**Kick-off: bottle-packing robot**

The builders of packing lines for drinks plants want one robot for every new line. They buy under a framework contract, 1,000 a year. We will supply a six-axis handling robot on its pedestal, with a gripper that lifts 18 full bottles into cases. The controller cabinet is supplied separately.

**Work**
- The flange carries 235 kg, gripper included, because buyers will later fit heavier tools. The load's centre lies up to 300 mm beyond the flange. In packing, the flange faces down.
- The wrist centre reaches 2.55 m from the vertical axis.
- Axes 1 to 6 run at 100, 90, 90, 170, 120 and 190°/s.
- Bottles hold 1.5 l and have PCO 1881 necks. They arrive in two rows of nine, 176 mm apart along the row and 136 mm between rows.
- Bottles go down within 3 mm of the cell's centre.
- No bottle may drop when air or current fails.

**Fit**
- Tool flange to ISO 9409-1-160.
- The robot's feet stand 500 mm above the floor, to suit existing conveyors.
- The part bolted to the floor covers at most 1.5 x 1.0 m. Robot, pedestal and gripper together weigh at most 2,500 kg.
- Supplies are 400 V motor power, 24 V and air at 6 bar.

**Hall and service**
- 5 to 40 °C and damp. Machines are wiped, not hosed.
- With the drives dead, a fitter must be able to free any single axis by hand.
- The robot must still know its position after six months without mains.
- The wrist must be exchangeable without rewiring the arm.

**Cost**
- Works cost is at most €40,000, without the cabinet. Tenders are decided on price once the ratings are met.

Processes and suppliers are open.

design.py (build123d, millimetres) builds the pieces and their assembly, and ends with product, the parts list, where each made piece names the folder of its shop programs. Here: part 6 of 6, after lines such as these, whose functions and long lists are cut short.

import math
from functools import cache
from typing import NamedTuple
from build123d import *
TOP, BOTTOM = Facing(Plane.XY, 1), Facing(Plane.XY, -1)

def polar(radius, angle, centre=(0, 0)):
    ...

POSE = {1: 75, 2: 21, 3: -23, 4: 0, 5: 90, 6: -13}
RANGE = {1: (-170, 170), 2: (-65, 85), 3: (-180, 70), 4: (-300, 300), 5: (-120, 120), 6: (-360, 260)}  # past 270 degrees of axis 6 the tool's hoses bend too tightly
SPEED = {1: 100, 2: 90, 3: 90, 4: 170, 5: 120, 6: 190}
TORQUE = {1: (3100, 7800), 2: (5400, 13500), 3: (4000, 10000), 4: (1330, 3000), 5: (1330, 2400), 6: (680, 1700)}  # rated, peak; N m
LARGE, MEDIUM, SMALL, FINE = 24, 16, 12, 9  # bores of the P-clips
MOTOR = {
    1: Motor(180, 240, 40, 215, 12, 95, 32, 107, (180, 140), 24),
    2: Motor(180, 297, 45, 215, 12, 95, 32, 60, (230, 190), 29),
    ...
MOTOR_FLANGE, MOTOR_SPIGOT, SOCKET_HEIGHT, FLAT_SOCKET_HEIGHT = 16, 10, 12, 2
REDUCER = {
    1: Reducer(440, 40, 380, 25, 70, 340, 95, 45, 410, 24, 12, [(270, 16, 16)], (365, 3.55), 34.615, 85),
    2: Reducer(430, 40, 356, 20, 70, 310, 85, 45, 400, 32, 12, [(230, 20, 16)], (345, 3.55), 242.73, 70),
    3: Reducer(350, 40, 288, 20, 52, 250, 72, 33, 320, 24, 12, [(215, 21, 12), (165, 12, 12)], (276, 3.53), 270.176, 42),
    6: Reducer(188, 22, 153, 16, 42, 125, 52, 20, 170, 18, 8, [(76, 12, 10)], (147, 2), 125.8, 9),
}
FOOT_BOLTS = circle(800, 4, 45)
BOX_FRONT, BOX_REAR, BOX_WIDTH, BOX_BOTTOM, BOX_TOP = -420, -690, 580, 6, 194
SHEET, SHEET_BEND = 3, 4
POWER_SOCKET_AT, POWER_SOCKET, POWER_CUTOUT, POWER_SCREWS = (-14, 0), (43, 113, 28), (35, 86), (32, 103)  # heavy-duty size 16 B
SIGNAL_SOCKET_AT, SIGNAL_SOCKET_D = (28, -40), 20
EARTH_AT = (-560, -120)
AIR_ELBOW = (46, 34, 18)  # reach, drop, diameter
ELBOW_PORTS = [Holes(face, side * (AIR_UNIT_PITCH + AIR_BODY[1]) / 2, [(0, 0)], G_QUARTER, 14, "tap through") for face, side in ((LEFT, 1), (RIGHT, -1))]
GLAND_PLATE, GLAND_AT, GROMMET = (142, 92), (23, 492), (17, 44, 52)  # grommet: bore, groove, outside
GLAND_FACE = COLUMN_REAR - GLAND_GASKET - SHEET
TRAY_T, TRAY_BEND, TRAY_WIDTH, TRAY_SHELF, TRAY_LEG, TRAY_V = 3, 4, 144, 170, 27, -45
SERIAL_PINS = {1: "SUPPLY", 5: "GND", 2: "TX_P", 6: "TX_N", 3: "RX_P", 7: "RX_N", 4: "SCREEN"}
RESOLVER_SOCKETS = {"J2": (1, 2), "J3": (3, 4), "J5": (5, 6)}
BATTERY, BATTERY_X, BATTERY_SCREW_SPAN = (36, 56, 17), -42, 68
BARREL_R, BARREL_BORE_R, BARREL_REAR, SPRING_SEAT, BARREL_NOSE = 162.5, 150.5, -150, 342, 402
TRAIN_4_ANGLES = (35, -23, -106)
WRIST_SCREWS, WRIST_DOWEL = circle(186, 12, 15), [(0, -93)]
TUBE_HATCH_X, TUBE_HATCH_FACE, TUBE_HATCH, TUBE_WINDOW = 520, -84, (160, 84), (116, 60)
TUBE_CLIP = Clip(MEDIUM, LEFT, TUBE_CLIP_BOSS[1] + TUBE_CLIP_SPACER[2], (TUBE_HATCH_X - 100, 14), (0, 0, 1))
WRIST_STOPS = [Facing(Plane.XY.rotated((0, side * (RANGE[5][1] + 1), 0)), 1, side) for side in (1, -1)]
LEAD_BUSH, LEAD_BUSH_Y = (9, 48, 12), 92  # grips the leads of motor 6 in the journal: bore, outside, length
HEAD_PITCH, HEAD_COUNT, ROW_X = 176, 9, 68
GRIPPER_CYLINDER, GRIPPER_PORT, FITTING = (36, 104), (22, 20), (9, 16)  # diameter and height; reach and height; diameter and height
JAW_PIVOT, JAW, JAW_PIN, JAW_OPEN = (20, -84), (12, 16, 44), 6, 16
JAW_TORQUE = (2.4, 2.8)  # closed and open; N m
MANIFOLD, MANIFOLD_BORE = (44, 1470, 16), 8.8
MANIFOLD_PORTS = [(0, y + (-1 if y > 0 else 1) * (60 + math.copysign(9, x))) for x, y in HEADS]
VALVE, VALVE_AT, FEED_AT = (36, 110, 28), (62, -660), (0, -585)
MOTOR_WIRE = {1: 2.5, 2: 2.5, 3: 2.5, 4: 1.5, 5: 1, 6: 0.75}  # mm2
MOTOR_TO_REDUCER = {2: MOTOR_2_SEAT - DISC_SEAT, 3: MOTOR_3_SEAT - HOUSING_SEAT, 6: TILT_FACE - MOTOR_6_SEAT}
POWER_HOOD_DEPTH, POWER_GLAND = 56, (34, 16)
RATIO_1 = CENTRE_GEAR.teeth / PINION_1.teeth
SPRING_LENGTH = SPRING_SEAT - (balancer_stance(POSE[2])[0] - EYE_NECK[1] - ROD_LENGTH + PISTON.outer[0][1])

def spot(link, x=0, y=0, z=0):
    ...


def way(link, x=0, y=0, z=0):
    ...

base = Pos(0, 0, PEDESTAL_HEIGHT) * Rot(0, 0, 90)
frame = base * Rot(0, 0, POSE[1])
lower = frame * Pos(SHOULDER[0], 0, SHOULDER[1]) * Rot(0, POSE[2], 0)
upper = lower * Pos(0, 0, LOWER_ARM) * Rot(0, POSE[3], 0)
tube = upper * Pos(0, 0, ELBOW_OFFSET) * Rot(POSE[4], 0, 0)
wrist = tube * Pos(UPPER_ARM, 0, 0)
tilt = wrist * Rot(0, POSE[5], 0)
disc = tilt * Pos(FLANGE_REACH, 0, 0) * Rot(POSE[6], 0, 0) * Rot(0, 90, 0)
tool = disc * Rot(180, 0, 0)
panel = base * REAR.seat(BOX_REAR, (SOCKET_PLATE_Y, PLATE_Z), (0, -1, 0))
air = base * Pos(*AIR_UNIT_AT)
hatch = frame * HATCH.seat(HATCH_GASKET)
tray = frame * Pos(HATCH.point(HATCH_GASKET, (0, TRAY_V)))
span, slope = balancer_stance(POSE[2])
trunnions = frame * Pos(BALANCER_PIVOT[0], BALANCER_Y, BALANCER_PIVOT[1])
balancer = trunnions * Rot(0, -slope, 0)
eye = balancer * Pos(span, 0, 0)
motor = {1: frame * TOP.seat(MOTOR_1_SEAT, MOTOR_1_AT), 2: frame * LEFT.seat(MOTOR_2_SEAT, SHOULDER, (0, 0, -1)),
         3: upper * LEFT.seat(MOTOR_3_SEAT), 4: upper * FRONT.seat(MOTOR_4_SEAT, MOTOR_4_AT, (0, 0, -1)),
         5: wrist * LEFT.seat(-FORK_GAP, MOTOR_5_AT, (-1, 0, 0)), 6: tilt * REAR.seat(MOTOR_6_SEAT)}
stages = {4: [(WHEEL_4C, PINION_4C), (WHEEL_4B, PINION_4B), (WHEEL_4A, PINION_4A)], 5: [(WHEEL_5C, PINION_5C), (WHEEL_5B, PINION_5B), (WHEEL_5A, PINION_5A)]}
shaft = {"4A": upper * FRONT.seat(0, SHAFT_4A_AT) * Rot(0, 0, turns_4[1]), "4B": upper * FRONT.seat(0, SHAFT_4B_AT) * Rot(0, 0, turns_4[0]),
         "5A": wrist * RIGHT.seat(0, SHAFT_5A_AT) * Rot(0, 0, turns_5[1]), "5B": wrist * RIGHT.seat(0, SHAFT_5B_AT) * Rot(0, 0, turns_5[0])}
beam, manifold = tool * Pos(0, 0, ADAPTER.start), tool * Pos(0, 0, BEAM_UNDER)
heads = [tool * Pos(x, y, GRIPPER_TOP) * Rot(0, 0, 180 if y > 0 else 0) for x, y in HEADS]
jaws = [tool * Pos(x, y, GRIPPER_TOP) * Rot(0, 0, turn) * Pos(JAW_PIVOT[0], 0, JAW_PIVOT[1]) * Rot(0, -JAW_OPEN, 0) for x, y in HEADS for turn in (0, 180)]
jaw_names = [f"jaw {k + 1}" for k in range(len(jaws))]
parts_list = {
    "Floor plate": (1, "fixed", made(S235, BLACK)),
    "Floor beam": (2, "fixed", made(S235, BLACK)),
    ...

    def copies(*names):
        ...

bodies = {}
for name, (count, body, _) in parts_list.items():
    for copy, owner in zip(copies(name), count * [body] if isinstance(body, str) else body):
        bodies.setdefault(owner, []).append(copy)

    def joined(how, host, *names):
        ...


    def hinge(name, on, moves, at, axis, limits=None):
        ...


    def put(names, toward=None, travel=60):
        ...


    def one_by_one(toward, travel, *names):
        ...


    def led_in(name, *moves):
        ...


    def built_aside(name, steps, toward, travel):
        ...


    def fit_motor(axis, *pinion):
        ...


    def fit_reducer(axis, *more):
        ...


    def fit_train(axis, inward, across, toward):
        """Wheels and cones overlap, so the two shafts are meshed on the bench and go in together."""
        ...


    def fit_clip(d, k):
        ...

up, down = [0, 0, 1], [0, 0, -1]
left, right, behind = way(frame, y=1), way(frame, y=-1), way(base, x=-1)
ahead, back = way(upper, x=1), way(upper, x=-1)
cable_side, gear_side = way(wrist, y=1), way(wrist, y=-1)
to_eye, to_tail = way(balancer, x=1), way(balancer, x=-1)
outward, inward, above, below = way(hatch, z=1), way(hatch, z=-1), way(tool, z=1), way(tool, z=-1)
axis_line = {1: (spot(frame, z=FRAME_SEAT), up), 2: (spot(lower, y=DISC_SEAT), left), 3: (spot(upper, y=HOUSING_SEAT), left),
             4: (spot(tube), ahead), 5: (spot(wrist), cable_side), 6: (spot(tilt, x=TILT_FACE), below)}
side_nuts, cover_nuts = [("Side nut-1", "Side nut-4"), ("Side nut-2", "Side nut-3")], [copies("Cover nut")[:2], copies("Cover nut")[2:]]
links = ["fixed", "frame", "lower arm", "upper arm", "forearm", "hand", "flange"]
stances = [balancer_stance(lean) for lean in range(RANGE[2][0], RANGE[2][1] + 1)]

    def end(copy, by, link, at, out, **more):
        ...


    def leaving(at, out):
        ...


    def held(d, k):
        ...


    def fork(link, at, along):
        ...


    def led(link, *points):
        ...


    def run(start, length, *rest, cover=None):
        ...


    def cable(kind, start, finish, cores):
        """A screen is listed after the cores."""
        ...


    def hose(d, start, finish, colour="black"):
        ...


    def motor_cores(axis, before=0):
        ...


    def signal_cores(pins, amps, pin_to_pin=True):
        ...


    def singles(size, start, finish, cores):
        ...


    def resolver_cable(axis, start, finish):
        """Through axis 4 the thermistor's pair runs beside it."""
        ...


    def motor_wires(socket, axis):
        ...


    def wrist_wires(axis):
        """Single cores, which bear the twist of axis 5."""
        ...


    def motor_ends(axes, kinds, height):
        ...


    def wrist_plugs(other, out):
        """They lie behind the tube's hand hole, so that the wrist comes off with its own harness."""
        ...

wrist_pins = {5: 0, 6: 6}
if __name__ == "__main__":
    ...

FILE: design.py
    brake_supply = [("RELEASE", 19, 7, "brown", 4), ("+24V", 20, 8, "red", 4), ("0V", 21, 16, "blue", 4)]
    valve_line = [("VALVE", 22, 4, "black", 0.1), ("VALVE_0V", 23, 3, "blue", 0.1)]
    serial_line = signal_cores(SERIAL_PINS, 0.5)
    hood = panel * TOP.seat(SHEET + POWER_SOCKET[2], POWER_SOCKET_AT)
    valve = beam * TOP.seat(0, VALVE_AT)
    elbow_y = ELBOW_PORTS[0].level + AIR_ELBOW[0]
    plug_exit = {1: up, 2: right, 4: ahead}
    harnesses = [
        {"name": "Manipulator", "after": "Air elbow-2",
         "ends": {"power": end("Power hood-1", "heavy-duty 32", panel, (*POWER_SOCKET_AT, SHEET - 12), (0, 0, -1), drawn="Power socket-1", amps=16, fitted_in_place=True),
                  "signal": end("Signal socket-1", "mould", panel, (*SIGNAL_SOCKET_AT, SHEET - 16), (0, 0, -1)),
                  "earth": end("Earth screw-1", "ring M6", base, (*EARTH_AT, BOX_BOTTOM), (1, 0, 0), row=up),
                  "air": end("Air elbow-2", "fitting", air, (0, -elbow_y, -AIR_ELBOW[1]), (0, 0, -1)),
                  "brakes": {"board": "Brake board-1", "ref": "J1"},
                  "serial": {"board": "Measuring board-1", "ref": "J1"},
                  **{f"resolvers {ref}": {"board": "Measuring board-1", "ref": ref, "keyed": "by a numbered sleeve"} for ref in RESOLVER_SOCKETS},
                  **motor_ends((1, 2, 3, 4), ("M23 6", "M12 12"), SOCKET_HEIGHT), **wrist_plugs("Wrist", -1),
                  "valve": end("Valve-1", "M8 4", valve, (0, -VALVE[1] / 2, VALVE[2] + 2), (0, 0, 1)),
                  "valve air": end("Valve-1", "fitting", valve, (0, -22, VALVE[2]), (0, 0, 1))},
         "holds": {**{name: held(LARGE, k + 1) for k, name in enumerate(("base", "axis 1", "loop", "axis 2", "axis 3", "housing", "barrel"))},
                   **{name: held(MEDIUM, k + 1) for k, name in enumerate(("column", "case"))}, "tube": held(MEDIUM, 3) | {"after": "Spacer screw-1"},
                   **{name: held(SMALL, k) for k, name in enumerate(("top", "tool", "hand", "beam"), 1)},
                   "box": fork(base, (-472, -18, 96), (1, 0.25, 0)), "boards": fork(frame, (150, 20, 485), (1, 0, 0)), "deck": fork(frame, (25, 10, 535), (1, 0, 0.6)),
                   "gland": {"by": "Grommet-1", "at": spot(frame, GLAND_FACE + SHEET / 2, *GLAND_AT), "along": way(frame, x=1), "after": "Grommet-1"},
                   "elbow": fork(upper, (300, 110, 50), (0, 1, 0))},
         "runs": [
             run("power", 290, "box", cover="ties"), run("signal", 315, "box"), run("earth", 175, "box"),
             run("air", 1650, *led(base, (-745, -110, -170), (-750, -240, -150), (-760, -290, 0), (-785, -250, 130), (-795, -150, 185), (-770, -40, 130), (-745, -35, 20),
                                (-720, -95, -25), (-712, -140, 70), (-712, -135, 200), (-640, -100, 245), (-583, -82, 196), (-540, -60, 130)), "box"),
             run("box", 132, "base", cover="braid"),
             run("base", 830, *led(base, (-220, 10, 65), (-80, 5, 45), (-5, 0, 115), (0, 0, 300)), *led(frame, (0, 0, 480)), "deck", cover="braid"),
             run("deck", 130, "axis 1", cover="braid"), run("deck", 130, "column", cover="orange braid"),
             run("deck", 93, "gland", cover="braid"), run("gland", 55, "boards", cover="braid"),
             # service loops, by which the hatch cover and its tray come out far enough to reach the plugs
             run("boards", 420, *led(frame, (200, 85, 510), (290, 90, 525), (330, 20, 520)), "brakes", cover="ties"),
             *[run("boards", 360, *led(frame, (185, -side * 70, z), (245, -side * 70, z), (290, side * y, z + 10)), name, cover="ties")
               for name, side, y, z in (("serial", 1, 45, 490), ("resolvers J2", 1, 20, 505), ("resolvers J3", -1, 10, 475), ("resolvers J5", -1, 40, 490))],
             *[run("column", length, name, cover="orange braid") for name, length in (("motor 1", 250), ("motor 2", 365), ("resolver 1", 175), ("resolver 2", 345))],
             run("axis 1", 285, "loop", cover="grey braid"),
             run("loop", 680, *led(frame, (150, -520, 500), (270, -540, 720)), "axis 2", cover="grey braid"),
             run("axis 2", 1250, *led(lower, (0, -268, 90), (0, -268, 200), (40, -268, 500), (0, -268, 930), (0, -285, 1000)), "axis 3", cover="braid"),
             run("axis 3", 635, *led(upper, (60, -540, 25), (240, -500, 100)), "housing", cover="braid"),
             run("housing", 318, "barrel", cover="braid"), run("barrel", 115, "elbow", cover="braid"),
             run("elbow", 210, "motor 3", cover="braid"), run("elbow", 145, "motor 4", cover="braid"), run("elbow", 205, "resolver 3"), run("elbow", 180, "resolver 4"),
             run("elbow", 660, *led(upper, (220, 300, 20), (60, 385, 5), (-70, 370, 20)), "case", cover="braid"),
             run("case", 1215, *led(upper, (-270, 260, 50), (-340, 110, 130), (-290, 10, 195), (-200, 0, 200), (200, 0, 200)), "tube", cover="braid"),
             run("tube", 90, "wrist power"), run("tube", 96, "wrist signal"),
             run("elbow", 550, *led(upper, (340, 170, 200), (250, 150, 345)), "top"),
             run("top", 1030, *led(upper, (300, -100, 380)), "tool"),
             run("tool", 1080, *led(wrist, (-505, -140, 10), (-440, -130, -130), (-280, -120, -190), (-130, -70, -120)), "hand"),
             run("hand", 1020, *led(wrist, (-90, 80, -125), (-30, 190, -100), (150, 230, 40), (220, 150, -20), (150, 80, -160)), "beam"),
             *[run("beam", length, *led(beam, (-10, -330, 70), (30, -600, 170), (55, -700, 140)), name) for name, length in (("valve", 710), ("valve air", 700))],
         ],
         "wires": [["PE", "power.PE", "earth.1", "2.5 mm2 green-yellow"], *singles("0.75 mm2 flex", "power", "brakes", brake_supply),
                   *[wire for ref, axes in RESOLVER_SOCKETS.items() for axis in axes for wire in motor_wires(ref, axis)]],
         "cables": [*[resolver_cable(axis, f"resolvers {ref}", "wrist signal" if axis in wrist_pins else f"resolver {axis}") for ref, axes in RESOLVER_SOCKETS.items() for axis in axes],
                    cable("3x2x0.14 screened robot cable", "signal", "serial", serial_line), cable("2x0.14 robot cable", "power", "valve", valve_line), hose(8, "air", "valve air")]},
        # It is plugged on the bench: motor 5 through the open neck, motor 6 before the journal narrows the way.
        {"name": "Wrist", "after": "Motor 5 screw-1",
         "ends": wrist_plugs("Manipulator", 1) | motor_ends(wrist_pins, ("Mini-Fit 2x3", "Micro-Fit 2x5"), FLAT_SOCKET_HEIGHT),
         "holds": {"neck": fork(wrist, (-470, 0, 0), (1, 0, 0)), "cheek": held(FINE, 1) | {"after": "Wrist clip-1"},
                   "journal": {"by": "Lead bush-1", "at": spot(tilt, y=LEAD_BUSH_Y + LEAD_BUSH[2] / 2), "along": gear_side, "after": "Lead bush-1"}},
         "runs": [run("wrist power", 150, "neck", cover="braid"), run("wrist signal", 150, "neck"), run("neck", 115, "motor 5"), run("neck", 125, "resolver 5"),
                  run("neck", 415, *led(wrist, (-368, 60, 45), (-360, 130, 45), (-280, 146, 42)), "cheek", cover="braid"),
                  run("cheek", 270, *led(wrist, (-110, 138, 0), (-65, 143, -52), (-15, 148, -45)), "journal"),
                  run("journal", 38, "motor 6"), run("journal", 40, "resolver 6")],
         "wires": [wire for axis in wrist_pins for wire in wrist_wires(axis)],
         "cables": [resolver_cable(axis, "wrist signal", f"resolver {axis}") for axis in wrist_pins]},
        {"name": "Battery lead", "after": "Measuring board screw-1",
         "ends": {"pack": end("Battery-1", "lead", tray, (BATTERY_X, -16, TRAY_T + BATTERY[2]), (0, 0, 1), row=left), "board": {"board": "Measuring board-1", "ref": "J4"}},
         "runs": [run("pack", 85, "board", cover="twisted")],
         "wires": [["BATTERY", "pack.1", "board.1", "AWG24 red", 0.02], ["GND", "pack.2", "board.2", "AWG24 black", 0.02]]},
        {"name": "Floor power cable",
         "ends": {"power": end("Power socket-1", "heavy-duty 32", hood, (0, 10 - POWER_SOCKET[1] / 2 - POWER_GLAND[1], POWER_HOOD_DEPTH / 2 + 4), (0, -1, 0),
                               drawn="Power hood-1", amps=16), "cabinet": leaving([640, -90, 32], [-1, -1, 0])},
         "runs": [run("power", 1135, [270, -640, 200], [350, -490, 100], [440, -370, 92], "cabinet", cover="white sleeve")],
         "wires": [["PE", "power.PE", "cabinet.PE", "2.5 mm2 green-yellow"]],
         "cables": [*[cable(f"4x{MOTOR_WIRE[axis]} screened cable", "power", "cabinet", [(net, pin, pin, *rest) for net, pin, _, *rest in motor_cores(axis)]) for axis in MOTOR],
                    cable("5x0.75 cable", "power", "cabinet", [(net, pin, pin, *rest) for net, pin, _, *rest in brake_supply + valve_line])]},
        {"name": "Floor signal cable",
         "ends": {"signal": end("Signal socket-1", "M23 12", panel, (*SIGNAL_SOCKET_AT, SHEET + 20), (0, 0, 1), exit=down), "cabinet": leaving([640, -140, 20], [-1, -1, 0])},
         "runs": [run("signal", 1095, [310, -620, 220], [400, -480, 90], [490, -350, 80], "cabinet")],
         "cables": [cable("3x2x0.25 screened cable", "signal", "cabinet", serial_line)]},
        {"name": "Air supply",
         "ends": {"inlet": end("Air elbow-1", "fitting", air, (0, elbow_y, -AIR_ELBOW[1]), (0, 0, -1)), "mains": leaving([640, -185, 20], [-1, -1, 0])},
         "runs": [run("inlet", 1215, [-130, -700, 270], [50, -530, 140], [300, -430, 84], [520, -340, 82], "mains")], "cables": [hose(8, "inlet", "mains")]},
        {"name": "Manifold feed",
         "ends": {"valve": end("Valve-1", "fitting", valve, (0, 22, VALVE[2]), (0, 0, 1)),
                  "manifold": end("Feed fitting-1", "fitting", manifold, (*FEED_AT, -MANIFOLD[2] - FITTING[1]), (0, 0, -1))},
         "runs": [run("valve", 485, *led(beam, (10, -625, 60), (-100, -600, 15), (-120, -590, -70), (-60, -585, -150)), "manifold")], "cables": [hose(6, "valve", "manifold")]},
        *[{"name": f"Gripper hose {k + 1}",
           "ends": {"manifold": end(f"Hose fitting-{k + 1}", "fitting", manifold, (*port, -MANIFOLD[2] - FITTING[1]), (0, 0, -1)),
                    "gripper": end(f"Gripper body-{k + 1}", "fitting", head, (0, *GRIPPER_PORT), (0, 1, 0))},
           "runs": [run("manifold", 160, "gripper")], "cables": [hose(4, "manifold", "gripper", "white")]} for k, (port, head) in enumerate(zip(MANIFOLD_PORTS, heads))],
    ]

    product = {
        "name": "Six-axis handling robot, 235 kg at 2.55 m, with pedestal and bottle gripper",
        "yearly": 1000,
        "pieces": {name: what if "bought" in what else {"folder": name.lower().replace(" ", "_")} | what for name, (_, _, what) in parts_list.items()},
        "bodies": bodies,
        "joins": [
            # MAG fillet welds
            *joined("weld", "Floor plate-1", "Floor beam"), *joined("weld", "Floor beam-1", "Post-3", "Post-4"), *joined("weld", "Floor beam-2", "Post-1", "Post-2"),
            *joined("weld", "Post-1", "Web-1", "Web-2"), *joined("weld", "Post-2", "Web-2", "Web-3"), *joined("weld", "Post-3", "Web-3", "Rail"),
            *joined("weld", "Post-4", "Web-1", "Rail"), *joined("weld", "Top plate-1", "Post"), *joined("weld", "Beam-1", "Beam cap"),
            *joined("press", "Box side-1", *side_nuts[0], *cover_nuts[0]), *joined("press", "Box side-2", *side_nuts[1], *cover_nuts[1]),
            *joined("press", "Box wall-1", "Plate nut", "Air unit nut", "Earth nut"), *joined("press", "Socket plate-1", "Connector nut"),
            # The screws of the moving links and the stud of the rod eye are set with thread locker, which is not listed
            # Dowels are m6 in reamed blind holes, and are drawn at their nominal size
            # The five keyed wheels go on at 150 degrees, the four small ones over shafts from liquid nitrogen, which opens 3.3 per mille
            *joined("press", "Top plate-1", "Guide pin"), *joined("press", "Frame-1", "Axis 1 seal", "Ear dowel"),
            *joined("solder", "Brake board-1", "Brake button"),
            *[[f"Input gear {axis}-1", f"Motor {axis} rotor-1", "press"] for axis in MOTOR_TO_REDUCER], ["Pinion 5-1", "Motor 5 rotor-1", "press"],
            ["Trunnion outer ring-1", "Left ear-1", "press"], ["Trunnion outer ring-2", "Right ear-1", "press"],
            *joined("press", "Rod guide-1", "Rod bush", "Rod wiper"),
            *joined("press", "Rod eye-1", "Eye outer ring", "Eye seal", "Eye shoulder seal"),
            *joined("press", "Arm housing-1", "Front cup", "Rear cup", "Front seal", "Shaft cup-2", "Shaft cup-4", "Case dowel"),
            *joined("press", "Gear cover-1", "Rear seal", "Shaft cup-1", "Shaft cup-3"), *joined("press", "Arm tube-1", "Front cone", "Rear cone", "Wheel 4C", "Wrist dowel"),
            *[join for k, name in enumerate(shaft) for join in joined("press", f"Shaft {name}-1", f"Wheel {name}", f"Shaft cone-{2 * k + 1}", f"Shaft cone-{2 * k + 2}")],
            *joined("press", "Wrist housing-1", "Tilt cup", "Tilt seal", "Journal seal", "Shaft cup-5", "Shaft cup-7", "Cheek dowel"),
            *joined("press", "Tilt journal-1", "Tilt cone-1", "Lead bush"), ["Tilt cone-2", "Tilt wheel-1", "press"],
            *joined("press", "Gear lid-1", "Shaft cup-6", "Shaft cup-8"), ["Tilt dowel-1", "Tilt housing-1", "press"], ["Tool dowel-1", "Turning disc-1", "press"],
            *joined("press", "Adapter-1", "Adapter dowel"), *joined("press", "Beam-1", "Adapter dowel"),
        ],
        "joints": [
            *[hinge(f"axis {k}", links[k - 1], links[k], *axis_line[k], [end - POSE[k] for end in RANGE[k]]) for k in POSE],
            *[hinge(f"rotor {k}", parts_list[f"Motor {k} stator"][1], f"rotor {k}", spot(motor[k]), axis_line[k][1]) for k in MOTOR],
            hinge("centre gear", "frame", "centre gear", *axis_line[1]),
            *[hinge(f"shaft {name}", links[int(name[0]) - 1], f"shaft {name}", spot(at), axis_line[int(name[0])][1]) for name, at in shaft.items()],
            hinge("balancer", "frame", "balancer", spot(trunnions), right, [limit(angle for _, angle in stances) - slope for limit in (min, max)]),
            {"name": "piston rod", "type": "slide", "on": "balancer", "moves": "piston rod", "at": spot(balancer, x=BARREL_NOSE), "axis": to_eye,
             "range": [limit(length for length, _ in stances) - span for limit in (min, max)]},
            *[hinge(name, "flange", name, spot(jaw), way(jaw, y=1), [0, JAW_OPEN]) for name, jaw in zip(jaw_names, jaws)],
        ],
        "loops": [{"between": ["piston rod", "lower arm"], "at": spot(eye), "axis": left}],
        "couples": [
            {"follows": "centre gear", "drive": "axis 1", "ratio": -REDUCER[1].ratio, "between": copies("Centre gear", "Reducer 1 carrier"), "unit": True},
            {"follows": "rotor 1", "drive": "centre gear", "ratio": -RATIO_1, "between": copies("Motor 1 rotor", "Centre gear")},
            *[{"follows": f"rotor {k}", "drive": f"axis {k}", "ratio": sign * REDUCER[k].ratio, "between": copies(f"Input gear {k}", f"Reducer {k} carrier"), "unit": True}
              for k, sign in ((2, 1), (3, -1), (6, 1))],
            *[{"follows": follows, "drive": drive, "ratio": -wheel.teeth / pinion.teeth, "between": copies(*between)}
              for (wheel, pinion), (follows, drive, *between) in zip(stages[4] + stages[5], (
                  ("shaft 4B", "axis 4", "Shaft 4B", "Wheel 4C"), ("shaft 4A", "shaft 4B", "Shaft 4A", "Wheel 4B"), ("rotor 4", "shaft 4A", "Motor 4 rotor", "Wheel 4A"),
                  ("shaft 5B", "axis 5", "Shaft 5B", "Tilt wheel"), ("shaft 5A", "shaft 5B", "Shaft 5A", "Wheel 5B"), ("rotor 5", "shaft 5A", "Pinion 5", "Wheel 5A")))],
        ],
        "springs": [{"copy": copy, "from": ["balancer", spot(balancer, x=SPRING_SEAT)], "to": ["piston rod", spot(balancer, x=SPRING_SEAT - SPRING_LENGTH)]}
                    for copy in copies("Outer spring", "Inner spring")],
        # Rated torques are the least of what motor, ratio and losses give and what the gearing bears; the balancer adds to axis 2.
        "drives": [
            *[{"joint": f"axis {k}", "by": copies(f"Motor {k} stator", f"Motor {k} rotor"), "rated": TORQUE[k][0], "peak": TORQUE[k][1], "speed": SPEED[k], "brake": True}
              for k in MOTOR],
            *[{"joint": name, "by": [f"Gripper body-{k // 2 + 1}", f"Gripper jaw-{k + 1}"], "rated": JAW_TORQUE[0], "peak": JAW_TORQUE[1], "speed": 150}
              for k, name in enumerate(jaw_names)],
        ],
        "tools": [{"on": "Turning disc-1", "at": spot(disc), "payload_kg": 235}],
        "harnesses": harnesses,
        # The balancer is closed in a press, against its springs; the frame is lowered on to the base, which stands still
        "order": [
            put("Floor plate"), *one_by_one(up, 450, "Floor beam", "Post", "Web"), put("Rail", behind, 150), *one_by_one(up, 60, "Top plate", "Guide pin"),
            *built_aside("turntable", [
                put("Frame"), put("Axis 1 seal", down, 150), *fit_reducer(1, "Centre gear"), put("Stop pin", down), put(["Stop pin screw", "Axis 2 drain plug"], way(frame, x=1), 20),
                *built_aside("base", [put("Base"), put("Neck O-ring", up), put("Axis 1 drain plug", way(base, x=1), 20)], down, 450), put("Reducer 1 carrier screw", down, 450),
                *built_aside("cable tube", [put("Cable tube"), put("Cable tube O-ring", up, 280)], down, 450), put("Cable tube screw", down, 450), *fit_clip(LARGE, 1),
                put(["Frame plug-1", "Frame plug-3", "Frame plug-4"], left), put(["Frame plug-2", "Ear dowel"], up)], up, 100),
            put("Foot washer", up, 180), *[led_in(f"Foot bolt-{k + 1}", [0, 0, 180], way(base, x, y)) for k, (x, y) in enumerate(FOOT_BOLTS)],
            *[led_in(name, way(frame, x=-90), [0, 0, 600]) for name in ("Gland gasket", "Gland plate")], put("Gland screw", way(frame, x=-1), 40),
            *fit_motor(1), *one_by_one(up, 30, "Loop plate", "Loop plate screw"),
            *fit_clip(LARGE, 2), *fit_clip(LARGE, 3), *fit_clip(MEDIUM, 1), *fit_reducer(2),
            *one_by_one(right, 250, "Lower arm", "Reducer 2 carrier screw"), *one_by_one(left, 350, "Damper post", "Damper", "Damper washer", "Damper screw"),
            *fit_motor(2, "Input gear 2"),
            *built_aside("balancer", [
                put("Balancer housing"),
                *built_aside("guide", [put("Rod guide"), put("Rod bush-1", to_tail), *one_by_one(to_eye, 100, "Rod bush-2", "Rod wiper")], to_eye, 200),
                put("Guide screw", to_eye), *one_by_one(to_tail, 520, "Outer spring", "Inner spring"),
                *built_aside("piston", [put("Piston rod"), *one_by_one(to_tail, 60, "Piston", "Piston screw")], to_tail, 600),
                *one_by_one(to_tail, 60, "Rear plate", "Rear plate screw", "Rear plate plug"),
                *built_aside("eye", [put("Rod eye"), *one_by_one(left, 60, ["Eye outer ring", "Eye inner ring"], "Eye seal-1", "Eye spacer"), put("Eye shoulder seal", right)], to_eye, 60),
                *built_aside("left ear", [put("Left ear"), put(["Trunnion outer ring-1", "Trunnion inner ring-1"], right)], left, 60),
                *built_aside("right ear", [put("Right ear"), put(["Trunnion outer ring-2", "Trunnion inner ring-2"], left)], right, 60)], up, 400),
            led_in("Left ear screw", [0, 0, -155], way(frame, x=-500)), put("Right ear screw", down, 150), *one_by_one(right, 220, "Eye shaft", "Eye screw"),
            *built_aside("upper arm", [
                put("Arm housing"), put("Front cup", ahead), put(["Rear cup", "Shaft cup-2", "Shaft cup-4"], back, 130),
                *built_aside("tube", [put("Arm tube"), *one_by_one(back, 600, "Front seal", "Front cone"), put("Wrist dowel", ahead)], ahead, 600),
                *one_by_one(back, 180, "Rear cone", "Lock nut"), put("Key 4C", left, 25), *fit_train(4, 1, way(upper, 0, *polar(-1, TRAIN_4_ANGLES[1])), back),
                *one_by_one(back, 90, "Wheel 4C", "Case dowel"),
                *built_aside("gear cover", [put("Gear cover"), *one_by_one(ahead, 60, ["Shaft shim-1", "Shaft shim-2"], ["Shaft cup-1", "Shaft cup-3"], "Case gasket")], back, 80),
                *one_by_one(back, 60, "Gear cover screw", "Cable post", "Cable post screw", "Rear seal", "Cover plug", "Guide ring", "Guide ring screw"),
                *fit_motor(4), *fit_reducer(3), put("Housing plug", left),
                *one_by_one(right, 150, ["Elbow damper post", "Cable bracket-3"], "Elbow damper", "Elbow damper washer", ["Elbow damper screw", "Bracket screw-5", "Bracket screw-6"]),
                *fit_clip(LARGE, 6), *fit_clip(LARGE, 7), *fit_clip(MEDIUM, 2), *fit_clip(SMALL, 1)], left, 200),
            *one_by_one(right, 200, "Reducer 3 carrier screw", ["Cable bracket-1", "Cable bracket-2"], copies("Bracket screw")[:4]),
            *fit_clip(LARGE, 4), *fit_clip(LARGE, 5), *fit_motor(3, "Input gear 3"),
            *built_aside("wrist", [
                put("Wrist housing"), *one_by_one(cable_side, 70, "Tilt seal-1", "Tilt cup-1"),
                *[step for k, face in enumerate(WRIST_STOPS) for step in one_by_one(
                    way(wrist, *face.normal), 40, f"Wrist damper-{k + 1}", copies("Wrist damper screw")[2 * k:2 * k + 2])],
                *one_by_one(gear_side, 80, "Tilt seal-2", "Tilt cup-2", ["Shaft cup-5", "Shaft cup-7", "Cheek dowel"]),
                *built_aside("hand", [put("Tilt housing"), put("Tilt plug", way(tilt, z=1)), *fit_reducer(6), *fit_motor(6, "Input gear 6"),
                                      *one_by_one(above, 120, "Hood gasket", "Motor hood", "Hood screw")], below, 300),
                *one_by_one(gear_side, 120, "Tilt dowel", "Friction disc"), *built_aside("tilt wheel", [put("Tilt wheel"), put("Tilt cone-2", cable_side)], gear_side, 120),
                put("Tilt wheel screw", gear_side, 120), *fit_motor(5, "Pinion 5"),
                *built_aside("tilt journal", [put("Tilt journal"), *one_by_one(gear_side, 60, "Tilt shim", "Tilt cone-1")], cable_side, 90),
                *one_by_one(cable_side, 90, "Journal screw", "Journal seal", "Lead bush"),
                *fit_train(5, -1, way(wrist, x=1), gear_side),
                *built_aside("gear lid", [put("Gear lid"), *one_by_one(cable_side, 60, ["Shaft shim-3", "Shaft shim-4"], ["Shaft cup-6", "Shaft cup-8"], "Gear lid gasket")],
                             gear_side, 80),
                put(["Gear lid screw", "Gear lid plug"], gear_side), *fit_clip(FINE, 1), *fit_clip(SMALL, 3),
                *one_by_one(below, 60, "Turning disc", "Reducer 6 carrier screw", "Tool dowel")], ahead, 60),
            *[led_in(f"Wrist screw-{k + 1}", way(tube, x=-52), way(tube, 0, 2 * y, 2 * z)) for k, (y, z) in enumerate(WRIST_SCREWS)], *fit_clip(SMALL, 2),
            *[step for k in range(2) for step in built_aside(
                f"box side {k + 1}", [put(f"Box side-{k + 1}"), put(side_nuts[k], way(base, x=1), 20), put(cover_nuts[k], down, 20)], behind, 300)],
            put("Box screw", behind, 100),
            *built_aside("box wall", [put("Box wall"), put(["Plate nut", "Air unit nut"], way(base, x=1), 20), put("Earth nut", down, 20)], behind, 300),
            *built_aside("socket plate", [put("Socket plate"), put("Connector nut", way(base, x=1), 20)], behind, 60),
            *one_by_one(behind, 300, "Wall screw", "Blank plate", "Plate screw", ["Power socket", "Signal socket"], "Socket screw", "Power hood"),
            led_in("Socket nut", way(base, x=110), way(base, y=100), [0, 0, 250]), put("Earth screw", up),
            *one_by_one(behind, 90, "Air unit", ["Air unit screw", "Air gauge"]), put("Air bowl", down), put("Air elbow-1", way(base, y=1)), put("Air elbow-2", way(base, y=-1)),
            {"group": "tube clip", "steps": [put("Clip spacer"), *fit_clip(MEDIUM, 3)]},
            led_in("@tube clip", way(tube, y=6), way(tube, x=TUBE_HATCH_X - TUBE_CLIP.at[0]), way(tube, y=-120)),
            *one_by_one(gear_side, 60, "Spacer screw", "Tube cover", "Tube cover screw"), put("Grommet", way(frame, x=-1), 30), put("Hatch gasket", outward),
            *built_aside("electronics", [
                put("Hatch cover"), *one_by_one(outward, 20, "Button membrane", "Button guard", "Guard screw"), put("Brake board standoff", inward),
                *built_aside("brake release", [put("Brake board"), put("Brake button", outward)], inward, 40), put("Brake board screw", inward),
                *built_aside("measuring unit", [put("Board tray"), *one_by_one(up, 30, "Measuring board standoff", ["Measuring board", "Battery"],
                                                                              ["Measuring board screw", "Battery screw"])], way(hatch, y=-1), 80),
                put("Tray screw", outward)], way(frame, x=1), 260),
            put("Hatch screw", outward, 30), *one_by_one(cable_side, 60, "Cheek gasket", "Cable lid", "Cable lid screw"),
            *one_by_one(up, 60, "Base cover", ["Base cover screw", "Cover post screw"]),
            *built_aside("gripper", [
                put("Beam"), put("Beam cap-1", way(tool, y=1)), put("Beam cap-2", way(tool, y=-1)),
                *one_by_one(above, 60, "Valve", "Valve screw", "Adapter", "Adapter dowel"), *fit_clip(SMALL, 4),
                *one_by_one(below, 140, "Manifold", "Manifold screw", ["Hose fitting", "Feed fitting"]),
                put("Manifold plug-1", way(tool, y=1)), put("Manifold plug-2", way(tool, y=-1)),
                *[step for k in range(HEAD_COUNT) for step in built_aside(f"station {k + 1}", [
                    put(f"Head carrier-{k + 1}"), put(copies("Stem")[4 * k:4 * k + 4], below),
                    *[put([f"Gripper body-{n + 1}", *copies("Gripper jaw")[2 * n:2 * n + 2]], below) for n in (2 * k, 2 * k + 1)],
                    put(copies("Stem screw")[4 * k:4 * k + 4], above, 160), put(copies("Finger")[4 * k:4 * k + 4], way(tool, y=1)),
                    *[put(f"Finger screw-{n + 1}", way(jaws[n], x=1), 22) for n in range(4 * k, 4 * k + 4)],
                    put(copies("Head spacer")[2 * k:2 * k + 2], above)], below, 60)],
                put("Head carrier screw", below)], below, 60),
            put("Tool screw", below, 420),
        ],
        "show": [
            {"move": {"axis 2": 20, "axis 3": 18, "axis 5": -36}, "seconds": 1},
            {"move": dict.fromkeys(jaw_names, JAW_OPEN), "seconds": 0.4},
            {"move": {"axis 2": -10, "axis 3": 10, "axis 5": 2}, "seconds": 0.9},
            {"move": {"axis 1": -130, "axis 6": -90}, "seconds": 1.8},
            {"move": {"axis 2": 22, "axis 3": 28, "axis 5": -48}, "seconds": 1},
            {"move": dict.fromkeys(jaw_names, 0), "seconds": 0.4},
            {"move": {"axis 1": -60, "axis 2": -10, "axis 3": 0, "axis 4": 45, "axis 5": -40, "axis 6": 0}, "seconds": 1.1},
            {"move": {f"axis {k}": 0 for k in POSE}, "seconds": 1},
        ],
        "tolerances": {"together": [["Adapter", "Beam"]]},
        "stands": False,
        "mounted": copies("Floor plate"),
        "spec": {"grams": 1000 * (1310 + 800 + 57), "mates": [["Turning disc-1", "PCD 160"]],
                 "flows": [{"of": "air", "bar": 6, "in": spot(manifold, *FEED_AT, 2 - MANIFOLD[2] - FITTING[1]),
                            "out": spot(manifold, *MANIFOLD_PORTS[-1], 2 - MANIFOLD[2] - FITTING[1]), "bore": 2}]},
    }
